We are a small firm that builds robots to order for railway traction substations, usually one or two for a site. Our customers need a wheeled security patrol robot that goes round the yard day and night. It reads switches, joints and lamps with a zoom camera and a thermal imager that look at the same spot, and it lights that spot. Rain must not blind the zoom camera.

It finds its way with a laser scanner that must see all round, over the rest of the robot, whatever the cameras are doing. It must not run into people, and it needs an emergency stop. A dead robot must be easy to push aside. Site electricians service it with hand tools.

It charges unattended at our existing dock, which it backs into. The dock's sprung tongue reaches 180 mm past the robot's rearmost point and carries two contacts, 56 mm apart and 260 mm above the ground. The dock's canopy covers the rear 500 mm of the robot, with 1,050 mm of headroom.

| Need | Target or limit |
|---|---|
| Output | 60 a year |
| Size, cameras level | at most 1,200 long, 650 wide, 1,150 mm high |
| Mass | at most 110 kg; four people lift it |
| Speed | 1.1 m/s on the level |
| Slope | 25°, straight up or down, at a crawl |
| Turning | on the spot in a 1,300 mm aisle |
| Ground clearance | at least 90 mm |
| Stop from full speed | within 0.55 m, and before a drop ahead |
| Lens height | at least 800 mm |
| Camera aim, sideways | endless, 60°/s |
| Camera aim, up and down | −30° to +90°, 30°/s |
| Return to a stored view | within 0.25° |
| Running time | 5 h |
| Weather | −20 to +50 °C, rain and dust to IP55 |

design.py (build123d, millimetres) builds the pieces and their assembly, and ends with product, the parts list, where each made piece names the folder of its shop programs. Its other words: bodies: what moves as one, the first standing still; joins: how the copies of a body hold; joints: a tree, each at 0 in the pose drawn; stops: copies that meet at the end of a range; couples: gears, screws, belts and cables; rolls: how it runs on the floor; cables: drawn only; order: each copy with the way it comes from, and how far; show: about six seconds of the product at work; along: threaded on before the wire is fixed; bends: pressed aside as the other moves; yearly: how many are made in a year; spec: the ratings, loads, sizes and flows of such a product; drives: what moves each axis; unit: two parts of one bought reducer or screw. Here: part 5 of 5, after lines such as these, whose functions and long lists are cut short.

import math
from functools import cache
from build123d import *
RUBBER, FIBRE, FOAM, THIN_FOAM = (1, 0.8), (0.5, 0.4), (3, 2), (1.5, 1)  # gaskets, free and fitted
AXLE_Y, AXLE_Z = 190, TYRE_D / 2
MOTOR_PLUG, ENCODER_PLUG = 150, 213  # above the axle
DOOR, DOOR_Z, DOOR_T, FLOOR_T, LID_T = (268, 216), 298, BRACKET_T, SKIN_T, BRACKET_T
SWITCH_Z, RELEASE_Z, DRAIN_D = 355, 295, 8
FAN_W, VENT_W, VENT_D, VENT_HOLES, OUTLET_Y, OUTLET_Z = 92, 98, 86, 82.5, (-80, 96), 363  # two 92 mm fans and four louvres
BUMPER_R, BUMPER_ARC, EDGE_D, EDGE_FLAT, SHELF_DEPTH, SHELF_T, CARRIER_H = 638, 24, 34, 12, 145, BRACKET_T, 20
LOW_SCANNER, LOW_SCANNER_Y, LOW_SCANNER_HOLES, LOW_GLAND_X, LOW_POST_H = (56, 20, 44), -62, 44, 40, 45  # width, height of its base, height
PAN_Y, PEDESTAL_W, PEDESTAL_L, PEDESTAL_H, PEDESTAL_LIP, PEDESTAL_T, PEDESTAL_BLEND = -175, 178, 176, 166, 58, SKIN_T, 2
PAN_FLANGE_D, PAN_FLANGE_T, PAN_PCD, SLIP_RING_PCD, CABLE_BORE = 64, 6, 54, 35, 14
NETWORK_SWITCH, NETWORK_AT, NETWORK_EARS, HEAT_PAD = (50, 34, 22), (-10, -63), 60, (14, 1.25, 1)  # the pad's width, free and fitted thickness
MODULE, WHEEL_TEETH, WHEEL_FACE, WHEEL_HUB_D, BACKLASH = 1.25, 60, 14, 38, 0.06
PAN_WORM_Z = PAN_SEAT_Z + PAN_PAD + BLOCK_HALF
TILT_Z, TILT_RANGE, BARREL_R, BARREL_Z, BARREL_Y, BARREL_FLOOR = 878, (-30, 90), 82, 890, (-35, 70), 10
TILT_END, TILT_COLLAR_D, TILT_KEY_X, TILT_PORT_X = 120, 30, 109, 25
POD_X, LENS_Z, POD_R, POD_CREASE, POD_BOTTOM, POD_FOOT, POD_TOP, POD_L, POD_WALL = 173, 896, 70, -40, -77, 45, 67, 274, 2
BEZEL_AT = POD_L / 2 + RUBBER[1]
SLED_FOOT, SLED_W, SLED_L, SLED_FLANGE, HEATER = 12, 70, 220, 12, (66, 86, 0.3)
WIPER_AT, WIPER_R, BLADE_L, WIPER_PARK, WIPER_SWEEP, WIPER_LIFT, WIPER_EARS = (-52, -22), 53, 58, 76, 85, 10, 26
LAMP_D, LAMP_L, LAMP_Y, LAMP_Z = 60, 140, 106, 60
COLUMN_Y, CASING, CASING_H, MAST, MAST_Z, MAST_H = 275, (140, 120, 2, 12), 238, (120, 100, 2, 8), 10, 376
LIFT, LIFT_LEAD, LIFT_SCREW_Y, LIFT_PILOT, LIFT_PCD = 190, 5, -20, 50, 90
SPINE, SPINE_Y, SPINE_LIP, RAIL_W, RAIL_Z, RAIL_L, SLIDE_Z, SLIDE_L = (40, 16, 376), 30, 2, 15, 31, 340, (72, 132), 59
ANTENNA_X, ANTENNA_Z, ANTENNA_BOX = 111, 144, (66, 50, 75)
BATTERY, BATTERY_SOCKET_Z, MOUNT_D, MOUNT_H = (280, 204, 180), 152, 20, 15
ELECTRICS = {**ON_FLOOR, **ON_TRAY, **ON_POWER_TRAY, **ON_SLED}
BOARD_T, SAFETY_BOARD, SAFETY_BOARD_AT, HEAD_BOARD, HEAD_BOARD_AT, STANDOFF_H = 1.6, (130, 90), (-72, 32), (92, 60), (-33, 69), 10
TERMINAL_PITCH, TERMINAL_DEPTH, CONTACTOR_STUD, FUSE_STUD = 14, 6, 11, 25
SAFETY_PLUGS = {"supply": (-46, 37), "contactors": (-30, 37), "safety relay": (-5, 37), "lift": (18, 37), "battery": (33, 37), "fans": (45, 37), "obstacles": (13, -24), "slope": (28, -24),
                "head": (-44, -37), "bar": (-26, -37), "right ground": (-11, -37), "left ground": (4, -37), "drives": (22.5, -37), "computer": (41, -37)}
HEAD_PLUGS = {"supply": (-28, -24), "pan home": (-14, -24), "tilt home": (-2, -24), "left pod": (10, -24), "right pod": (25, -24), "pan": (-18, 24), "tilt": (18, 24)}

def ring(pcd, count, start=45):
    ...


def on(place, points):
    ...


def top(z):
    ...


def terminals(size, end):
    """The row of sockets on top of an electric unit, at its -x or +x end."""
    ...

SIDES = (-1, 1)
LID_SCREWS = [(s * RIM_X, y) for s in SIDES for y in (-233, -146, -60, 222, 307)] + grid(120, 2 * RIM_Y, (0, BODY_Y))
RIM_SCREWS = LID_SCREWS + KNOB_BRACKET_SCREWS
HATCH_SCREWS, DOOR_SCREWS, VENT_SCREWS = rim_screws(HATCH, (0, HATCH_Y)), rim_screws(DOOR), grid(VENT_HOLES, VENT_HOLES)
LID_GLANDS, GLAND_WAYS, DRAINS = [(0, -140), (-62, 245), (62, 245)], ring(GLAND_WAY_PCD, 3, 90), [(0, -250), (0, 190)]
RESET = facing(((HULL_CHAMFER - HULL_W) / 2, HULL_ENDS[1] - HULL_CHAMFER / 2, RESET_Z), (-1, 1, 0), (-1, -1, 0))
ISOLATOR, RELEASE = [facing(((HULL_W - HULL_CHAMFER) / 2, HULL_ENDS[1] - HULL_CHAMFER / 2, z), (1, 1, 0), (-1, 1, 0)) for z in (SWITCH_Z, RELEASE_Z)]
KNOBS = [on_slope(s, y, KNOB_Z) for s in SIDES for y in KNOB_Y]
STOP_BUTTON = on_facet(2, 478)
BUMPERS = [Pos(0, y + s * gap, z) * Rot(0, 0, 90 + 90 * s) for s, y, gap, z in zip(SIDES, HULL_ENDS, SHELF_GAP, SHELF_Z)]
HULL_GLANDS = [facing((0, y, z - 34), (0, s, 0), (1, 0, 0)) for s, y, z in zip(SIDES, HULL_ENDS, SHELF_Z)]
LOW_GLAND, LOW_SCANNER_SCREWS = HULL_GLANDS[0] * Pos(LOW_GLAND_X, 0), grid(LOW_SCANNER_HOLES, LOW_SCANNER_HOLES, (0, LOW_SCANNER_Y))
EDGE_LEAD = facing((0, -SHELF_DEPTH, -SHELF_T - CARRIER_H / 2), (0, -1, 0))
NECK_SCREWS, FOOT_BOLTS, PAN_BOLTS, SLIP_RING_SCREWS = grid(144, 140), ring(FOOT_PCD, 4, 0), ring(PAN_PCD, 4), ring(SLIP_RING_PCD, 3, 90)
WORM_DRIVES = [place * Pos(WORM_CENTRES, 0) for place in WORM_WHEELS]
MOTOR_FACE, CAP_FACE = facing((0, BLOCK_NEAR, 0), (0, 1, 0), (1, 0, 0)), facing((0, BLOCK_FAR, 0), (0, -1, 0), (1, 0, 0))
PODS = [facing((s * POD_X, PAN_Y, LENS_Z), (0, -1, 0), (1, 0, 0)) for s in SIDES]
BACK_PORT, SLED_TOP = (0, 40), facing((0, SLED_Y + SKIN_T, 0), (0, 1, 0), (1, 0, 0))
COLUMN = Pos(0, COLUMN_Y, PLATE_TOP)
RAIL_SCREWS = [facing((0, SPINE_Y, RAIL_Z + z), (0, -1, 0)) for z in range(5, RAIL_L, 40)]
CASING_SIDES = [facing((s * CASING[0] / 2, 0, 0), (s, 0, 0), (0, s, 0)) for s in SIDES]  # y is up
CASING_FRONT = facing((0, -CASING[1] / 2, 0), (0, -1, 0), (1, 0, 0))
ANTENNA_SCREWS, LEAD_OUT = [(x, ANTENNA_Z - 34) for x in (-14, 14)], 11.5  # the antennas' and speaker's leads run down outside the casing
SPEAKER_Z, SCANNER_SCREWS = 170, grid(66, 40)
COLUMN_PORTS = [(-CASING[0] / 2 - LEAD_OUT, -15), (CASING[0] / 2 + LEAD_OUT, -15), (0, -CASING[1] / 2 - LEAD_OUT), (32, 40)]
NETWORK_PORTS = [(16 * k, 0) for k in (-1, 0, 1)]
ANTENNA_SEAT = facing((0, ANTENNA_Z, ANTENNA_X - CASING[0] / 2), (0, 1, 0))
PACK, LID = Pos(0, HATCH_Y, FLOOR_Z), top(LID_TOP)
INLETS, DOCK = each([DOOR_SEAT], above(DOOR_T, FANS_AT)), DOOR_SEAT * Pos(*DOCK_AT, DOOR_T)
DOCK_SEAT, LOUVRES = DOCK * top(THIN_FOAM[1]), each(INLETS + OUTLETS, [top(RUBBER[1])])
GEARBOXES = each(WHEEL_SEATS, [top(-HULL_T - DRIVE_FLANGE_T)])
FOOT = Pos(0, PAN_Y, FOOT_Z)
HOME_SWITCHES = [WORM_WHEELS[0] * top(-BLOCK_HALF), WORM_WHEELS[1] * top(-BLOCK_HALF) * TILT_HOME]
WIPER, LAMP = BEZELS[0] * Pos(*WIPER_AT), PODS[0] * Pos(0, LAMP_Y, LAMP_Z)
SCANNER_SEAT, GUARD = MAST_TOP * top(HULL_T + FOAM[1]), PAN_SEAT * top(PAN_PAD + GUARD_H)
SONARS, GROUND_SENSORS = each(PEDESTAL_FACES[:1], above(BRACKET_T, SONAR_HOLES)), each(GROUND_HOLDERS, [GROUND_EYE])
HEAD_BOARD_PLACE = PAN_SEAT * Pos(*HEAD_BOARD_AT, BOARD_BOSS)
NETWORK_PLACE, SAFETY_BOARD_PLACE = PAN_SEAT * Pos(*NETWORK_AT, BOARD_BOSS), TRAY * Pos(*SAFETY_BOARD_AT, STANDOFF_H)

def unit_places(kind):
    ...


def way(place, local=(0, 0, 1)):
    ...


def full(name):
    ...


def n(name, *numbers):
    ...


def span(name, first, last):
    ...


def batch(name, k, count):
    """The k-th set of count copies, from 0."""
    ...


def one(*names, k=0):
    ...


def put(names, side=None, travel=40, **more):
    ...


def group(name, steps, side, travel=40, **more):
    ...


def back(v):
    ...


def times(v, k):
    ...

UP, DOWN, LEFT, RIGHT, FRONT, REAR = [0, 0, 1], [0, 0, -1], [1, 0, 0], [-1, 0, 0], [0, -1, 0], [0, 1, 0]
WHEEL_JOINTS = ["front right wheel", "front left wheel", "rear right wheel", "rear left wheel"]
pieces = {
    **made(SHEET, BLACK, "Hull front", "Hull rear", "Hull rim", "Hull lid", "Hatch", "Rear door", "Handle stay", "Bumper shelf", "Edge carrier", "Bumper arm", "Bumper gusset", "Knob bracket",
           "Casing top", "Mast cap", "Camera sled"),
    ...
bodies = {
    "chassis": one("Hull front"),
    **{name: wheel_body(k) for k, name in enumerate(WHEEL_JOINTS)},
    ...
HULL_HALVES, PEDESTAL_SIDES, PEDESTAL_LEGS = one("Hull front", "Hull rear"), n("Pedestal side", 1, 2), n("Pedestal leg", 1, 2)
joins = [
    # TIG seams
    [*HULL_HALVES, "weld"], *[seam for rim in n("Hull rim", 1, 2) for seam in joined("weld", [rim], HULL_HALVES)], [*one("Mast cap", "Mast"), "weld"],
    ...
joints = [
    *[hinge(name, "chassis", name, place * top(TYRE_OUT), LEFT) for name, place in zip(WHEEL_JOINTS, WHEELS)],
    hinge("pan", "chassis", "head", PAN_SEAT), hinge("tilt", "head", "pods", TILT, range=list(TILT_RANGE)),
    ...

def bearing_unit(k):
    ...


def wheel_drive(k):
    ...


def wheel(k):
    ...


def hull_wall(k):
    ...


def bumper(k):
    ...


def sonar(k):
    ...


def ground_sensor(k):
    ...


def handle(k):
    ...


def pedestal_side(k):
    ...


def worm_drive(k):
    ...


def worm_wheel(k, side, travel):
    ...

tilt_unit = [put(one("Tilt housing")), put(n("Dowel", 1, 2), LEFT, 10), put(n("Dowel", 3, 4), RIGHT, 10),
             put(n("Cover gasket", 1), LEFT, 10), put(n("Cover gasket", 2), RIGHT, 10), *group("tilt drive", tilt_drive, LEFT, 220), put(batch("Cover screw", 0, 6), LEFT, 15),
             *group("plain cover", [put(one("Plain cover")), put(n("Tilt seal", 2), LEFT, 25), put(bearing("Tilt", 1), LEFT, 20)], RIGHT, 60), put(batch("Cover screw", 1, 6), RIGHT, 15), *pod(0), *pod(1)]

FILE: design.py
pan_unit = [put(one("Pan housing")), *group("pan bearings", bearing_unit(4), DOWN, 15), put(span("Neck flange screw", 1, 4), DOWN, 20), put(one("Home switch"), UP, 70), put(batch("Home switch screw", 0, 2), UP, 70),
            put(n("Heat pad", 1, 2), UP, 70), put(one("Head board", "Network switch"), UP, 70), put(span("Board screw", 7, 12), UP, 70), put(n("Dowel", 5, 6), UP, 12), put(one("Name plate"), FRONT, 5)]
head = [put(one("Pan foot")), put(one("Pan seal"), UP, 12), put(one("Pan shaft"), DOWN, 130), put(span("Pan shaft screw", 1, 4), DOWN, 20),
        put(one("Slip ring", "Slip ring rotor"), DOWN, 15), put(span("Slip ring screw", 1, 3), DOWN, 12), put(n("Spacer sleeve", 10), UP, 115),
        *group("pan housing", pan_unit, UP, 115), put(n("Spacer sleeve", 11), UP, 70), put(one("Head key"), None, path=[times(LEFT, 8), times(UP, 60)]), *worm_wheel(0, UP, 60), put(one("Lock nut"), UP, 30), *worm_drive(0),
        put(n("Guard post", 1, 2), UP, 70), put(one("Worm guard"), UP, 20), put(n("Guard screw", 1, 2), UP, 20), put(one("Head gasket"), UP, 40), *group("tilt unit", tilt_unit, UP, 100), put(span("Head bolt", 1, 4), DOWN, 80)]
casing = [put(one("Column casing")), put(n("Clinch nut M4", 1, 2), LEFT, 10), put(n("Clinch nut M4", 3, 4), RIGHT, 10), put(span("Clinch nut M4", 5, 8), REAR, 10), put(one("Casing top"), UP, 10),
          *[step for k, out in enumerate((RIGHT, LEFT)) for step in (
              *group(f"guide pad {k + 1}", [put(one("Guide pad", k=k)), put(one("Pad insert", k=k), out, 8)], None, path=[times(out, -20), times(UP, 50)]), put(n("Casing screw", 3 + 3 * k), out, 12),
              *group(f"antenna bracket {k + 1}", [put(one("Antenna bracket", k=k)), put(one("Antenna insert", k=k), UP, 12)], out, 10), put(batch("Antenna bracket screw", k, 2), out, 75), put(one("Antenna", k=k), UP, 15))],
          put(one("Mast lip"), UP, 10), *group("speaker", [put(one("Speaker grille")), put(one("Loudspeaker"), REAR, 20)], FRONT, 10), put(span("Grille screw", 1, 4), FRONT, 28)]
column = [put(one("Rear plate")), put(span("Grommet", 1, 4), UP, 10), put(one("Lift motor", "Ball screw", "Ball nut"), DOWN, 285), put(span("Lift motor screw", 1, 4), UP, 20),
          *group("carriage", [put(one("Lift carriage")), put(n("Mast strut", 1, 2), FRONT, 10), put(n("Strut screw", 1, 2), REAR, 20)], UP, 260),
          put(n("Flange nut", 1, 4), LEFT, 20), put(n("Flange nut", 2, 3), RIGHT, 20), put(span("Ball nut screw", 1, 4), UP, 60),
          *group("rail", [put(one("Rail spine")), put(one("Profile rail"), FRONT, 10), put(span("Rail screw", 1, len(RAIL_SCREWS)), FRONT, 20), put(n("Rail block", 1), UP, RAIL_L), put(n("Rail block", 2), UP, RAIL_L),
                          put(n("Stop pin", 3, 4), FRONT, 15), put(n("Stop buffer", 3, 4), FRONT, 20), put(one("Cable duct"), LEFT, 10)], None, path=[times(UP, 2), times(REAR, 40)]),
          put(span("Spine screw", 1, 2), DOWN, 25), put(span("Slide screw", 1, 8), FRONT, 15),
          *[step for k in (0, 1) for step in group(f"casing foot {k + 1}", [put(one("Casing foot", k=k)), put(batch("Clinch nut M5", 2 + k, 2), (LEFT, RIGHT)[k], 5)], UP, 10)], put(span("Casing foot screw", 1, 4), UP, 12),
          *group("mast", [put(one("Mast")), put(one("Mast cap"), UP, 10), put(one("Scanner gasket"), UP, 10), put(span("Gasket spacer", 61, 64), UP, 5), put(one("Laser scanner"), UP, 10),
                          put(span("Bonded seal M4", 21, 24), UP, 5), put(span("Scanner screw", 1, 4), UP, 15)], UP, 380), put(span("Mast screw", 1, 4) + n("Flush screw", 1, 2), FRONT, 15),
          *group("casing", casing, UP, 450), put(n("Casing screw", 1, 2), RIGHT, 12), put(n("Casing screw", 4, 5), LEFT, 12)]
electronics = [put(one("Electronics tray")), put(span("Standoff", 1, 6), DOWN, 12), put(one("Radio", "Computer", "Safety relay"), UP, 10), put(span("Unit screw", 9, 14), DOWN, 12),
               put(one("Safety board"), UP, 10), put(span("Board screw", 1, 6), UP, 12)]
power = [put(one("Power tray")), put([*one("Main fuse", "Charge diode", "Precharge resistor", "Fuse block", "Lift driver"), *n("Contactor", 1, 2)], UP, 10), put(span("Unit screw", 15, 28), DOWN, 12)]
floor = [put(one("Hull floor")), put(span("Blind standoff", 1, 4), DOWN, 16), put(n("Drain valve", 1, 2), DOWN, 10), put([*n("Wheel driver", 1, 2), *one("Converter", "Slope sensor")], UP, 10),
         put(span("Bonded seal M4", 1, 8), DOWN, 5), put(span("Unit screw", 1, 8), DOWN, 12), put(one("Rim gasket"), UP, 10), put(batch("Gasket spacer", 0, len(RIM_SCREWS)), UP, 5)]
lid = [put(one("Hull lid")), put(span("Blind nut M4", 1, 12), DOWN, 5), put(span("Post", 1, 8), UP, 10), put(span("Bonded seal M6", 21, 28), DOWN, 5), put(span("Post screw", 1, 8), DOWN, 20),
       put(span("Split gland", 2, 4), UP, 12), put(span("Gland nut", 2, 4), DOWN, 12)]
door = [put(one("Rear door")), put(one("Dock gasket"), REAR, 10), put([*one("Charging block"), *n("Charging contact", 1, 2)], REAR, 15), put(span("Dock screw", 1, 2), FRONT, 15),
        put(n("Fan", 1, 2), FRONT, 10), put(n("Vent gasket", 1, 2), REAR, 5), put(n("Vent filter", 1, 2), REAR, 10), put(span("Bonded seal M4", 9, 16), REAR, 10), put(span("Fan screw", 1, 8), REAR, 45), put(span("Fan nut", 1, 8), FRONT, 15)]
SPACERS = 2 * len(RIM_SCREWS) + len(HATCH_SCREWS)
order = [
    put(one("Hull rim")), *hull_wall(0), *hull_wall(1), put(n("Hull rim", 2), UP, 10),
    put(one("Split gland"), FRONT, 12), put(one("Gland nut"), REAR, 45), put(n("Cable gland", 2), REAR, 12), put(one("Small gland nut"), FRONT, 45), put(n("Cable gland", 3), FRONT, 12), put(n("Small gland nut", 2), REAR, 45),
    *[step for k, (name, place) in enumerate((("Isolator switch", ISOLATOR), ("Brake release socket", RELEASE), ("Reset button", RESET)))
      for step in (put(one(name), way(place), 40), put(n("Ring nut", 2 + k), back(way(place)), 35))],
    put(n("Vent gasket", 3, 4), LEFT, 5), put(n("Vent filter", 3, 4), LEFT, 10), put(span("Outlet screw", 1, 8), LEFT, 15),
    *[step for k in range(4) for step in wheel_drive(k)],
    *group("floor", floor, DOWN, 60), put(span("Bonded seal M5", 1, 18), DOWN, 5), put(span("Floor screw", 1, len(RIM_SCREWS)), DOWN, 15),
    *group("power", power, None, path=[times(UP, 90), times(REAR, 230)]), put(span("Tray bolt", 5, 8), UP, 70),
    *bumper(0), *bumper(1), *ground_sensor(0), *ground_sensor(1), put(span("Holder screw", 1, 4), UP, 15), *group("low scanner", [put(one("Obstacle scanner")), put(span("Scanner post", 1, 4), UP, 12)], DOWN, 30), put(span("Obstacle scanner screw", 1, 4), UP, 15),
    put(n("Rim gasket", 2), UP, 10), put(batch("Gasket spacer", 1, len(RIM_SCREWS)), UP, 5), *group("lid", lid, UP, 50), put(span("Bonded seal M5", 19, 32), UP, 5), put(span("Lid screw", 1, len(LID_SCREWS)), UP, 15),
    *[step for k in (0, 1) for step in group(f"knob bracket {k + 1}", [put(one("Knob bracket", k=k)), put(batch("Clinch nut M6", 2 + k, 2), back(way(KNOBS[2 * k])), 5)], UP, 10)], put(span("Knob bracket screw", 1, 4), UP, 20),
    *group("front deck", [put(one("Front deck")), *handle(0), *handle(1)], UP, 110),
    *group("rear deck", [put(one("Rear deck")), *handle(2), *handle(3), put(one("Emergency stop button"), way(STOP_BUTTON), 40), put(one("Ring nut"), back(way(STOP_BUTTON)), 35)], UP, 110),
    put(n("Stay bolt", 1, 2, 5, 6), RIGHT, 15), put(n("Stay bolt", 3, 4, 7, 8), LEFT, 15),
    *group("column", column, UP, 80), put(span("Rear plate screw", 1, 4), UP, 25), put(one("Front plate"), UP, 10),
    *group("pedestal", [put(one("Pedestal back")), put(PEDESTAL_LEGS, FRONT, 10), *pedestal_side(0), *pedestal_side(1), put(one("Pedestal front"), FRONT, 10), *map(sonar, range(4))], UP, 10),
    put(span("Pedestal bolt", 1, 4), UP, 200),
    *group("neck plate", [put(one("Neck plate")), put(span("Clinch nut M6", 1, 4), DOWN, 5), put(n("Dowel", 7, 8), UP, 12)], UP, 10), put(span("Neck screw", 1, 4), UP, 15),
    *group("head", head, UP, 50), *[put(one("Foot bolt", k=k), None, path=[times(UP, 22), [2 * x, 2 * y, 0]]) for k, (x, y) in enumerate(FOOT_BOLTS)],
    *[step for k in range(4) for step in wheel(k)],
    # The battery and the electronics go in last, through the hatch, as they do in service
    *group("battery", [put(one("Battery")), put(span("Rubber mount", 1, 4), UP, 12)], None, path=[times(UP, 420), times(LEFT, 500)]), put(span("Bonded seal M6", 17, 20), DOWN, 5), put(span("Battery bolt", 1, 4), DOWN, 20),
    *group("electronics", electronics, None, path=[times(UP, 230), times(LEFT, 500)]), put(span("Tray bolt", 1, 4), UP, 175),
    put(one("Door gasket"), REAR, 10), put(span("Gasket spacer", SPACERS + 1, SPACERS + len(DOOR_SCREWS)), REAR, 5), *group("door", door, REAR, 60), put(span("Door screw", 1, len(DOOR_SCREWS)), REAR, 18),
    put(one("Hatch gasket"), UP, 20), put(span("Gasket spacer", 2 * len(RIM_SCREWS) + 1, SPACERS), UP, 5), put(one("Hatch"), UP, 30), put(span("Hatch screw", 1, len(HATCH_SCREWS)), UP, 15),
    put(one("Middle deck"), None, path=[times(UP, 70), times(LEFT, 500)]), *[put(one("Star knob", k=k), way(place), 12) for k, place in enumerate(KNOBS)],
]


def cable(d, colour, *corners):
    """Straight runs through corners, joined by bends of 3.5 diameters' radius; a name says which body carries the corners after it."""
    body, spots = "chassis", []
    for corner in corners:
        if isinstance(corner, str):
            body = corner
        else:
            spots.append((body, corner.position if isinstance(corner, Location) else Vector(corner)))
    ways = [(b[1] - a[1]).normalized() for a, b in zip(spots, spots[1:])]
    through = [(*spots[0], ways[0])]
    for (body, p), a, b in zip(spots[1:], ways, ways[1:]):
        reach = 3.5 * d * math.tan(math.radians(a.get_angle(b)) / 2)
        through += [(body, p - a * reach, a), (body, p + b * reach, b)] if reach > 0.01 else [(body, p, a)]
    through.append((*spots[-1], ways[-1]))
    return {"d": d, "finish": f"{colour} rubber", "through": [[body, [round(c, 2) + 0.0 for c in p], [round(c, 4) + 0.0 for c in v]] for body, p, v in through]}


def rise(place, z):
    """From a socket straight up, or down, to that height."""
    x, y, _ = place.position
    return [place, (x, y, z)]


def drop(place, z):
    return rise(place, z)[::-1]


def link(d, colour, first, second, z, *via):
    """Between two sockets that face up, at that height."""
    return cable(d, colour, *rise(first, z), *[(*p, z) for p in via], *drop(second, z))


def socket(kind, end, k=0, copy=0):
    """The k-th socket, or the stud, at a unit's -x or +x end."""
    size = ELECTRICS[kind][0]
    at = (end * CONTACTOR_STUD, 0, size[2]) if kind == "contactor" else (*((end * FUSE_STUD, 0) if kind == "fuse" else terminals(size, end)[k]), size[2] - TERMINAL_DEPTH)
    return unit_places(kind)[copy] * Pos(*at)


def pole(x):
    """In the battery's socket."""
    return PACK * Pos(x, BATTERY[1] / 2 - 10, BATTERY_SOCKET_Z)


def port(k):
    return NETWORK_PLACE * Pos(*NETWORK_PORTS[k], NETWORK_SWITCH[2] - TERMINAL_DEPTH)


def plug(name):
    return SAFETY_BOARD_PLACE * Pos(*SAFETY_PLUGS[name], BOARD_T)


def head_plug(name):
    return HEAD_BOARD_PLACE * Pos(*HEAD_PLUGS[name], BOARD_T)


def gland(k, way, below_z, above_z):
    """Up through the lid."""
    return [(LID_GLANDS[k][0] + GLAND_WAYS[way][0], LID_GLANDS[k][1] + GLAND_WAYS[way][1], z) for z in (below_z, above_z)]

def wheel_cables(k):
    side, end = SIDES[k % 2], k // 2
    power, encoder = [socket("driver", side, i, k % 2) for i in ((0, 1), (5, 4))[end]]
    run = lambda high, out, to: [GEARBOXES[k] * Pos(high, 0, out), (to.position.X, SIDES[end] * AXLE_Y, AXLE_Z + high), *drop(to, AXLE_Z + high)]
    return [cable(6, "orange", *run(MOTOR_PLUG, -48, power)), cable(4, "green", *run(ENCODER_PLUG, -51, encoder))]


def feed(d, colour, k, side, to, z):
    """From the fuse block's outer row, beside the battery, to a unit on the floor."""
    start = socket("fuse block", 1, k)
    return link(d, colour, start, to, z, (side * 146, start.position.Y), (side * 146, max(to.position.Y, -140)))


def front_lead(start, lane, way, *via):
    """From the electronics tray out through the front gland."""
    return [*rise(start, 380 + lane), *via, (lane, -100, 380 + lane), (lane, -262, 380 + lane), (lane, -262, 220), *on(HULL_GLANDS[0] * Pos(*GLAND_WAYS[way]), [(0, 0, -36), (0, 0, 24)])]


def antenna_lead(s):
    side, (x, y) = COLUMN * CASING_SIDES[s > 0], COLUMN_PORTS[s > 0]
    outside = [*on(COLUMN, [(x, y, -20), (x, y, 15)]), *on(side, [(0, 55, LEAD_OUT), (0, 85, LEAD_OUT), (0, 110, ANTENNA_X - CASING[0] / 2)]), side * ANTENNA_SEAT * top(-10)]
    return cable(2.5, "black", *rise(socket("radio", -1, 1 + (s < 0)), 413 + 2 * s), *gland(1 + (s > 0), 1 + (s > 0), 413 + 2 * s, 462), *outside)


def rotor_lead(k, z):
    """From the slip ring up the pan shaft."""
    return ["head", *rise(FOOT * Pos(*ring(5, 3, 60)[k], 9 - PAN_FLANGE_T), z)]


def slack(k, x, y):
    """The k-th of the tilt unit's leads makes one flat turn over the worm guard, and rises at x, y. Drawn out, it lets the unit lift by 130 and more."""
    inset, z = 6 * (k % 2), 13 + 5.5 * (k // 2)
    return on(GUARD, [(inset - 52, 34 - inset, z), (inset - 52, inset - 30, z), (14 - inset, inset - 30, z), (14 - inset, 28 - inset, z), (x, y, 36)])


def into_slack(k, name):
    """From a socket of the head board, up behind the guard."""
    return rise(head_plug(name), GUARD.position.Z + 13 + 5.5 * (k // 2))


def into_shaft(x, y, z, rear):
    """Up behind the tilt shaft, over it in a free loop and down into its slot."""
    return [(x, PAN_Y + rear, 870 + rear), "pods", (x, PAN_Y + y, 870 + rear), (x, PAN_Y + y, TILT_Z + z)]


def pod_cables(k):
    """Ethernet to the camera, and one lead to the pod's terminal for the rest."""
    s, low, high = SIDES[k], TILT_Z - LENS_Z - 3, TILT_Z - LENS_Z + 3
    at = lambda x, y, z: PODS[k] * Pos(-s * x, y, z)  # x toward the head
    terminal = lambda x, i: socket("pod terminal", -s * x, i, k)
    camera_x, lead_x, edge = 2.5 * s - TILT_PORT_X, 9 * s - TILT_PORT_X, at(31, -22, BEZEL_AT + THIN_FOAM[1] - HEATER[2])
    found = [cable(4, "blue", "head", *rise(port(k), 817), *on(GUARD, [(16 * k - 26, -34, 6), (6 * k - 14, 28 + 6 * k, 24)]), *slack(5 - k, camera_x, 60), *into_shaft(camera_x, 0, -3, 60),
                   at(36, low, 0), at(36, low, -45), at(0, low, -45), at(0, low, BEZEL_AT - 135 + 13 * k)),
             cable(4, "grey", "head", *into_slack(1 - k, ("right pod", "left pod")[k]), *slack(1 - k, lead_x, 70), *into_shaft(lead_x, 0, 3, 70), at(42, high, 0), at(42, high, -40), *drop(terminal(1, 0), LENS_Z + high)),
             cable(2, "red", "pods", *rise(terminal(1, 1), LENS_Z - 38), at(31, -38, -20), at(31, -22, 110), edge)]
    if k == 0:
        found += [cable(4, "light grey", "pods", *rise(terminal(-1, 0), LENS_Z + 15), *on(PODS[0], [(*BACK_PORT, -100), (*BACK_PORT, -189), (0, 76.5, -189), (0, 76.5, -60), (0, LAMP_Y, -28), (0, LAMP_Y, LAMP_Z - LAMP_L / 2)])),
                  cable(4, "grey", "pods", *rise(terminal(-1, 1), LENS_Z + WIPER_AT[1]), WIPER * top(-166), WIPER * top(-46))]
    return found


def sonar_plug(k, side, z=0):
    return SONARS[k] * Pos(4 * side, 0, -22 - z)


# Supply rails
#   36 V, 80 A: battery, main fuse, isolator, then the first contactor and the fuse block's small bank. Single cores of 10 mm2, red, with a black return to the block's minus bar.
#   36 V drives, 80 A peak: two contactors in series, then the large bank: 40 A to each wheel driver on 6 mm2, and 15 A to the lift driver on 1.5 mm2.
#     The first contactor closes a second before the other, and the drivers' capacitors fill through 47 ohm (0.8 A).
#   36 V charge, 20 A: charging block, ideal diode, 25 A fuse, isolator; single cores of 6 mm2. The diode keeps the pads dead. In frost the charge warms the cells to 5 C first.
#   24 V, 10 A: converter (10 A fuse, 1.5 mm2) to the safety board, the computer and the radio. The radio feeds the scanner and the head's network switch by PoE, and the switch both cameras.
#   24 V safe, 4.5 A: from the safety board's two relays to the five brakes (1.2 A, through their drivers) and, through the slip ring, to the head board. 3.3 V, 0.5 A, is made on each board.
#   Every other cable has several cores and carries its own return. On each board, plugs of one size have one pin-out.
# Drives and inputs
#   Wheel motors (10 A, 18 A peak) and their brakes: one wheel driver a side, orange cables. Their encoders: green cables. CAN, the run, forward and reverse lines and the brakes' supply: violet cables.
#   Lift motor, brake and absolute encoder: lift driver, one orange hybrid cable.
#   Pan and tilt steppers (2 A) with their encoders, and the home switches: head board, a cable each; RS-485 comes with its supply. Lamp, wiper servo and window heaters: head board, by each pod's terminal.
#   Stop button: safety relay, yellow cable. Its instant contact drops the run line, and the drivers ramp down. A second later its two delayed contacts drop the board's relays, both contactors
#     and the safe rail, and the brakes fall in. It starts again only on the reset button (yellow cable), and only if both contactors' mirror contacts show them open.
#   Safety edges: safety relay, yellow cables. The front edge drops only the forward line and the rear edge only the reverse line: the drivers ramp down and refuse that direction, the head stays alive,
#     and the robot backs off 100. If a wheel still turns the barred way after 0.8 s, the board drops its relays.
#   Slope sensor: safety board, grey cable. The board keeps the drivers' speed limit and ramp set to the slope, so a wired stop uses them too; if it falls silent for 50 ms they stop on the last ramp set.
#   Brake release socket: 24 V from outside lifts the wheels' brakes, so that a dead robot can be pushed.
#   Obstacle scanner, ultrasonic and ground sensors (RS-485) and both fans: safety board, grey cables. Loudspeaker: computer. Antennas: radio, coaxial cables.
cables = [
    cable(7, "red", pole(17), *drop(socket("fuse", -1), pole(17).position.Z)),
    cable(7, "red", *rise(socket("fuse", 1), SWITCH_Z + 5.5), *on(ISOLATOR, [(0, 5.5, -100), (0, 5.5, -34)])),
    cable(7, "red", *on(ISOLATOR, [(0, -5.5, -34), (0, -5.5, -75)]), (60, 290, 285), *drop(socket("contactor", -1), 255)),
    link(7, "red", socket("contactor", 1), socket("contactor", -1, copy=1), 222),
    link(7, "red", socket("contactor", 1, copy=1), socket("fuse block", -1, 1), 232),
    cable(6, "red", socket("contactor", -1) * Pos(-3, -3, -3), (-40, 235, 189), *drop(socket("fuse block", -1, 0), 189)),
    *[cable(2.5, "red", socket("contactor", end, copy=1) * Pos(0, -4, -3), *drop(socket("resistor", end), 189 - 9 * (end < 0))) for end in SIDES],
    cable(7, "black", pole(-17), (-17, 215, 270), *drop(socket("fuse block", -1, 2), 270)),
    cable(5, "red", DOCK_SEAT * Pos(4, 0, -10), (-4, 340, 260), (-17, 290, 260), *drop(socket("diode", 1, 1), 245)),
    link(5, "red", socket("diode", -1, 0), socket("fuse block", -1, 3), 208, (-4, 190), (8, 275)),
    cable(5, "black", DOCK_SEAT * Pos(-4, 0, -10), (4, 345, 260), *drop(socket("fuse block", -1, 4), 260)),
    feed(6, "red", 0, 1, socket("driver", -1, 3, 1), 240), feed(6, "black", 1, 1, socket("driver", -1, 2, 1), 250), feed(6, "brown", 2, 1, socket("converter", -1, 0), 260),
    feed(6, "red", 3, -1, socket("driver", 1, 3), 282), feed(6, "black", 4, -1, socket("driver", 1, 2), 292),
    link(5, "brown", socket("fuse block", -1, 5), socket("lift driver", 1, 1), 190),
    link(4, "red", socket("converter", 1, 0), socket("computer", -1, 0), 400),
    link(5, "red", socket("converter", 1, 1), plug("supply"), 404),
    link(4, "red", socket("converter", 1, 2), socket("radio", 1, 0), 372),
    *[c for k in range(4) for c in wheel_cables(k)],
    cable(6, "orange", *rise(socket("lift driver", 1, 2), 320), *gland(2, 1, 385, 484), (40, 255, 484)),
    link(3, "violet", plug("computer"), socket("computer", -1, 4), 388),
    link(3, "violet", plug("drives"), socket("driver", 1, 5), 356),
    link(3, "violet", socket("driver", 1, 4), socket("driver", -1, 4, 1), 200),
    link(3, "violet", plug("lift"), socket("lift driver", -1, 2), 340, (-30, 152), (-30, 235)),
    cable(3, "violet", *rise(plug("battery"), 346), (0, 162, 346), (0, 162, 270), pole(0)),
    link(4, "blue", socket("radio", 1, 1), socket("computer", -1, 2), 392),
    *[cable(3, "grey", *rise(plug("contactors") * Pos(3 * s, 0), 352 + 3 * s), (4 * s - 24, 152, 352 + 3 * s), (4 * s - 24, 232, 310), *drop(place * Pos(-27, -13, 12), 235)) for s, place in zip(SIDES, unit_places("contactor"))],
    link(5, "yellow", plug("safety relay"), socket("safety relay", -1, 1), 380),
    cable(4, "yellow", *rise(socket("safety relay", -1, 2), 405), (-20, 230, 405), *gland(1, 0, 405, 478), (-62, 300, 478), STOP_BUTTON * Pos(62, 0, -27), STOP_BUTTON * Pos(11, 0, -27)),
    cable(3, "yellow", *rise(socket("safety relay", 1, 2), 376), (30, 152, 376), (30, 240, 376), (50, 330, 285), (50, 352, 240), (50, 352, 190), (0, 352, 175), *on(HULL_GLANDS[1], [(0, 0, -20), (0, 0, 38)]), BUMPERS[1] * EDGE_LEAD * top(-70), BUMPERS[1] * EDGE_LEAD),
    cable(3, "yellow", *front_lead(socket("safety relay", -1, 0), 0, 0, (20, 60, 380), (20, -84, 380)), *on(BUMPERS[0] * top(-SHELF_T - CARRIER_H / 2), [(-42, -20), (-42, -112), (0, -112)]), BUMPERS[0] * EDGE_LEAD),
    cable(3, "yellow", *rise(socket("safety relay", 1, 1), 388), (16, 150, 388), (16, 236, 388), *on(RESET, [(0, 0, -110), (0, 0, -30)])),
    link(3, "grey", socket("slope sensor", 1, 2), plug("slope"), 364),
    cable(4, "grey", *rise(plug("obstacles"), 392), (14, -100, 392), (14, -262, 392), (LOW_GLAND_X, -262, 230), *on(LOW_GLAND, [(0, 0, -36), (0, 0, 36)]),
          *on(BUMPERS[0] * Pos(12, LOW_SCANNER_Y + LOW_SCANNER[0] / 2, -SHELF_T - LOW_POST_H - LOW_SCANNER[1] / 2), [(0, 14), (0, 0)])),
    cable(3, "grey", *on(RELEASE, [(0, 0, -26), (0, 0, -45)]), (146, 280, RELEASE_Z), (146, -129, RELEASE_Z), *drop(socket("driver", -1, 1, 1), RELEASE_Z)),
    link(3, "grey", socket("driver", -1, 0, 1), socket("driver", 1, 0), 190),
    *[cable(2.5, "grey", *rise(plug("fans") * Pos(-1.3 * s, 0), 362), (-10 - 2 * s, 152, 362), (-10 - 2 * s, 240, 388), *drop(inlet * Pos(-20 * s, FAN_W / 2, -DOOR_T - 20), 408)) for s, inlet in zip(SIDES, INLETS)],
    *[cable(3, "grey", *front_lead(plug(name), 6 * s, 1 + (s > 0)), (40 * s, -334, 173), (120 * s, -334, 173), GROUND_SENSORS[s > 0] * top(-68), GROUND_SENSORS[s > 0] * top(-22)) for name, s in (("right ground", -1), ("left ground", 1))],
    cable(3, "grey", *rise(plug("bar"), 419), *gland(0, 0, 419, 530), (-40, -136, 560), (-40, -200, 608), sonar_plug(1, -1, 41), sonar_plug(1, -1)),
    *[cable(3, "grey", sonar_plug(a, 1), sonar_plug(a, 1, 18), sonar_plug(b, -1, 18), sonar_plug(b, -1)) for a, b in ((1, 0), (0, 2), (2, 3))],
    *map(antenna_lead, SIDES),
    cable(2.5, "black", *rise(socket("computer", -1, 7), 419), *gland(1, 2, 419, 470), (-58, 203.5, 470), *on(COLUMN, [(*COLUMN_PORTS[2], -44), (*COLUMN_PORTS[2], 20)]), *on(COLUMN * CASING_FRONT, [(0, 38, 10), (0, 70, 10), (0, SPEAKER_Z - 12, 6)])),
    cable(4, "blue", *rise(socket("radio", 1, 2), 397), (20, 250, 397), *gland(2, 0, 397, 468), *on(COLUMN, [(*COLUMN_PORTS[3], -46), (*COLUMN_PORTS[3], 316), (46, 11, 316), (46, 11, 180)]), "mast", *on(COLUMN, [(46, -20, 180), (46, -20, 350), (0, 0, 368)]), SCANNER_SEAT),
    cable(5, "grey", *rise(plug("head"), 406), *gland(0, 2, 406, 560), *drop(FOOT * Pos(3, 0, -PAN_FLANGE_T - 34), 620)),
    cable(5, "blue", *rise(socket("radio", -1, 0), 399), *gland(0, 1, 399, 560), *drop(FOOT * Pos(-3, 0, -PAN_FLANGE_T - 34), 620)),
    cable(4, "grey", *rotor_lead(1, 818), *drop(head_plug("supply"), 818)),
    cable(4, "blue", *rotor_lead(2, 818), *drop(port(2), 818)),
    cable(5, "orange", "head", *rise(head_plug("pan"), PAN_WORM_Z), *on(WORM_DRIVES[0] * MOTOR_FACE, [(-50, 0, 63), (-15, 0, 63)])),
    cable(5, "orange", "head", *rise(head_plug("tilt"), 812), GUARD * Pos(-40, 66, 6), *slack(2, -6, 75), (-6, -68, 880), *on(WORM_DRIVES[1] * MOTOR_FACE, [(0, -46, 63), (0, -15, 63)])),
    cable(2, "grey", "head", *rise(HOME_SWITCHES[0] * Pos(-50, 0, 3), 790), *drop(head_plug("pan home"), 790)),
    cable(2, "grey", "head", *into_slack(3, "tilt home"), *slack(3, -12, 40), *on(HOME_SWITCHES[1], [(-50, 0, 95), (-50, 0, 3)])),
    *pod_cables(0), *pod_cables(1),
]

product = {
    "name": "Wheeled outdoor inspection and patrol robot",
    "yearly": 60,
    "pieces": {full(name): piece for name, piece in pieces.items()}, "bodies": bodies, "joins": joins, "joints": joints, "cables": cables, "order": order,
    "couples": [{"follows": "pan worm", "drive": "pan", "ratio": WHEEL_TEETH, "between": one("Worm", "Worm wheel")},
                {"follows": "tilt worm", "drive": "tilt", "ratio": -WHEEL_TEETH, "between": one("Worm", "Worm wheel", k=1)},
                {"follows": "lift screw", "drive": "lift", "ratio": -360 / LIFT_LEAD, "between": one("Ball screw", "Ball nut"), "unit": True}],
    "stops": [{"joint": "lift", "at": at, "between": [block, buffer]} for at, block, buffer in zip((0, LIFT), n("Rail block", 1, 2), n("Stop buffer", 3, 4))],
    "bends": [one("Mast lip", "Mast")],
    # A wheel motor gives 1.27 N m (400 W at 3000 rpm), or 54 at the wheel through 50:1 at 85%. The rated 40 take 0.94 N m of it, and the peak of 70 a short overload of 30%.
    "drives": [*[{"joint": name, "by": one("Wheel gear motor", "Gear motor output", k=k), "rated": 40, "peak": 70, "speed": 360, "brake": True} for k, name in enumerate(WHEEL_JOINTS)],
               {"joint": "pan", "by": one("Stepper motor", "Stepper shaft"), "rated": 10, "peak": 20, "speed": 60},
               {"joint": "tilt", "by": one("Stepper motor", "Stepper shaft", k=1), "rated": 12, "peak": 20, "speed": 30},
               {"joint": "lift", "by": one("Lift motor", "Ball screw"), "rated": 300, "peak": 600, "speed": 50, "brake": True},
               {"joint": "wiper", "by": one("Wiper servo", "Wiper shaft"), "rated": 0.1, "peak": 0.25, "speed": 120}],
    "rolls": {"along": FRONT, "wheels": [[name, f"Tyre-{k + 1}"] for k, name in enumerate(WHEEL_JOINTS)]},
    "show": [{"move": {"lift": LIFT}, "seconds": 1}, {"move": {"roll": 700}, "seconds": 1.6}, {"move": {"pan": -60}, "seconds": 0.8}, {"move": {"tilt": 55}, "seconds": 0.9}, {"light": True, "seconds": 0.3},
             {"move": {"pan": 60, "tilt": -20, "wiper": -WIPER_SWEEP}, "seconds": 1.4}, {"move": {"pan": 0, "tilt": 0, "wiper": 0, "lift": 0}, "seconds": 1.2}],
    # It climbs 25 degrees. There the lower wheels carry nearly all: each gives 37 N m of its rated 40, and its brake holds 60. Speed and ramp, for starts and for every stop, follow the slope:
    #   slope up to, degrees           5     15    20    25
    #   speed, m/s                     1.1   0.4   0.2   0.06
    #   ramp, m/s2                     1.5   1.0   0.6   0.15
    #   upper wheels lift at, m/s2     4.1   2.2   1.3   0.34
    # If the power fails and the brakes lock the wheels at these speeds, it has at most 0.6 of the energy that would pitch it over.
    # From 1.1 m/s it stops in 460, with 50 ms of delay. The ground sensors see a drop 590 ahead of the front axle. The obstacle scanner and the sonars slow it from 1 m before anything over 120 high.
    # Within 0.3 m of an obstacle, and in reverse, it creeps at 0.1 m/s at most: an edge then stops it in 7 on level ground and 14 on the steepest slope, of the edge's 18 of hollow.
    # Two fans drive 18 l/s through the hull (20 W/K, and the skin 7 or more): 220 W warm it by 8 K, to 58 C in air of 50, and its units are rated for 60 C or more. Docked, 60 W warm it by 2 K.
    # 2.2 kWh last 6.5 hours, and 5.2 when the pack has aged to 80%. In frost the fans stop, the warmed, insulated pack keeps its charge, and the window heaters take 10 W more.
    "spec": {"grams": 102000, "volts": 36, "watts": 330, "run_hours": 5, "ip": 55, "hot": {"Window heater-1": 50, "Window heater-2": 50}, "use": "vehicle, outdoor", "celsius": [-20, 50]},
}
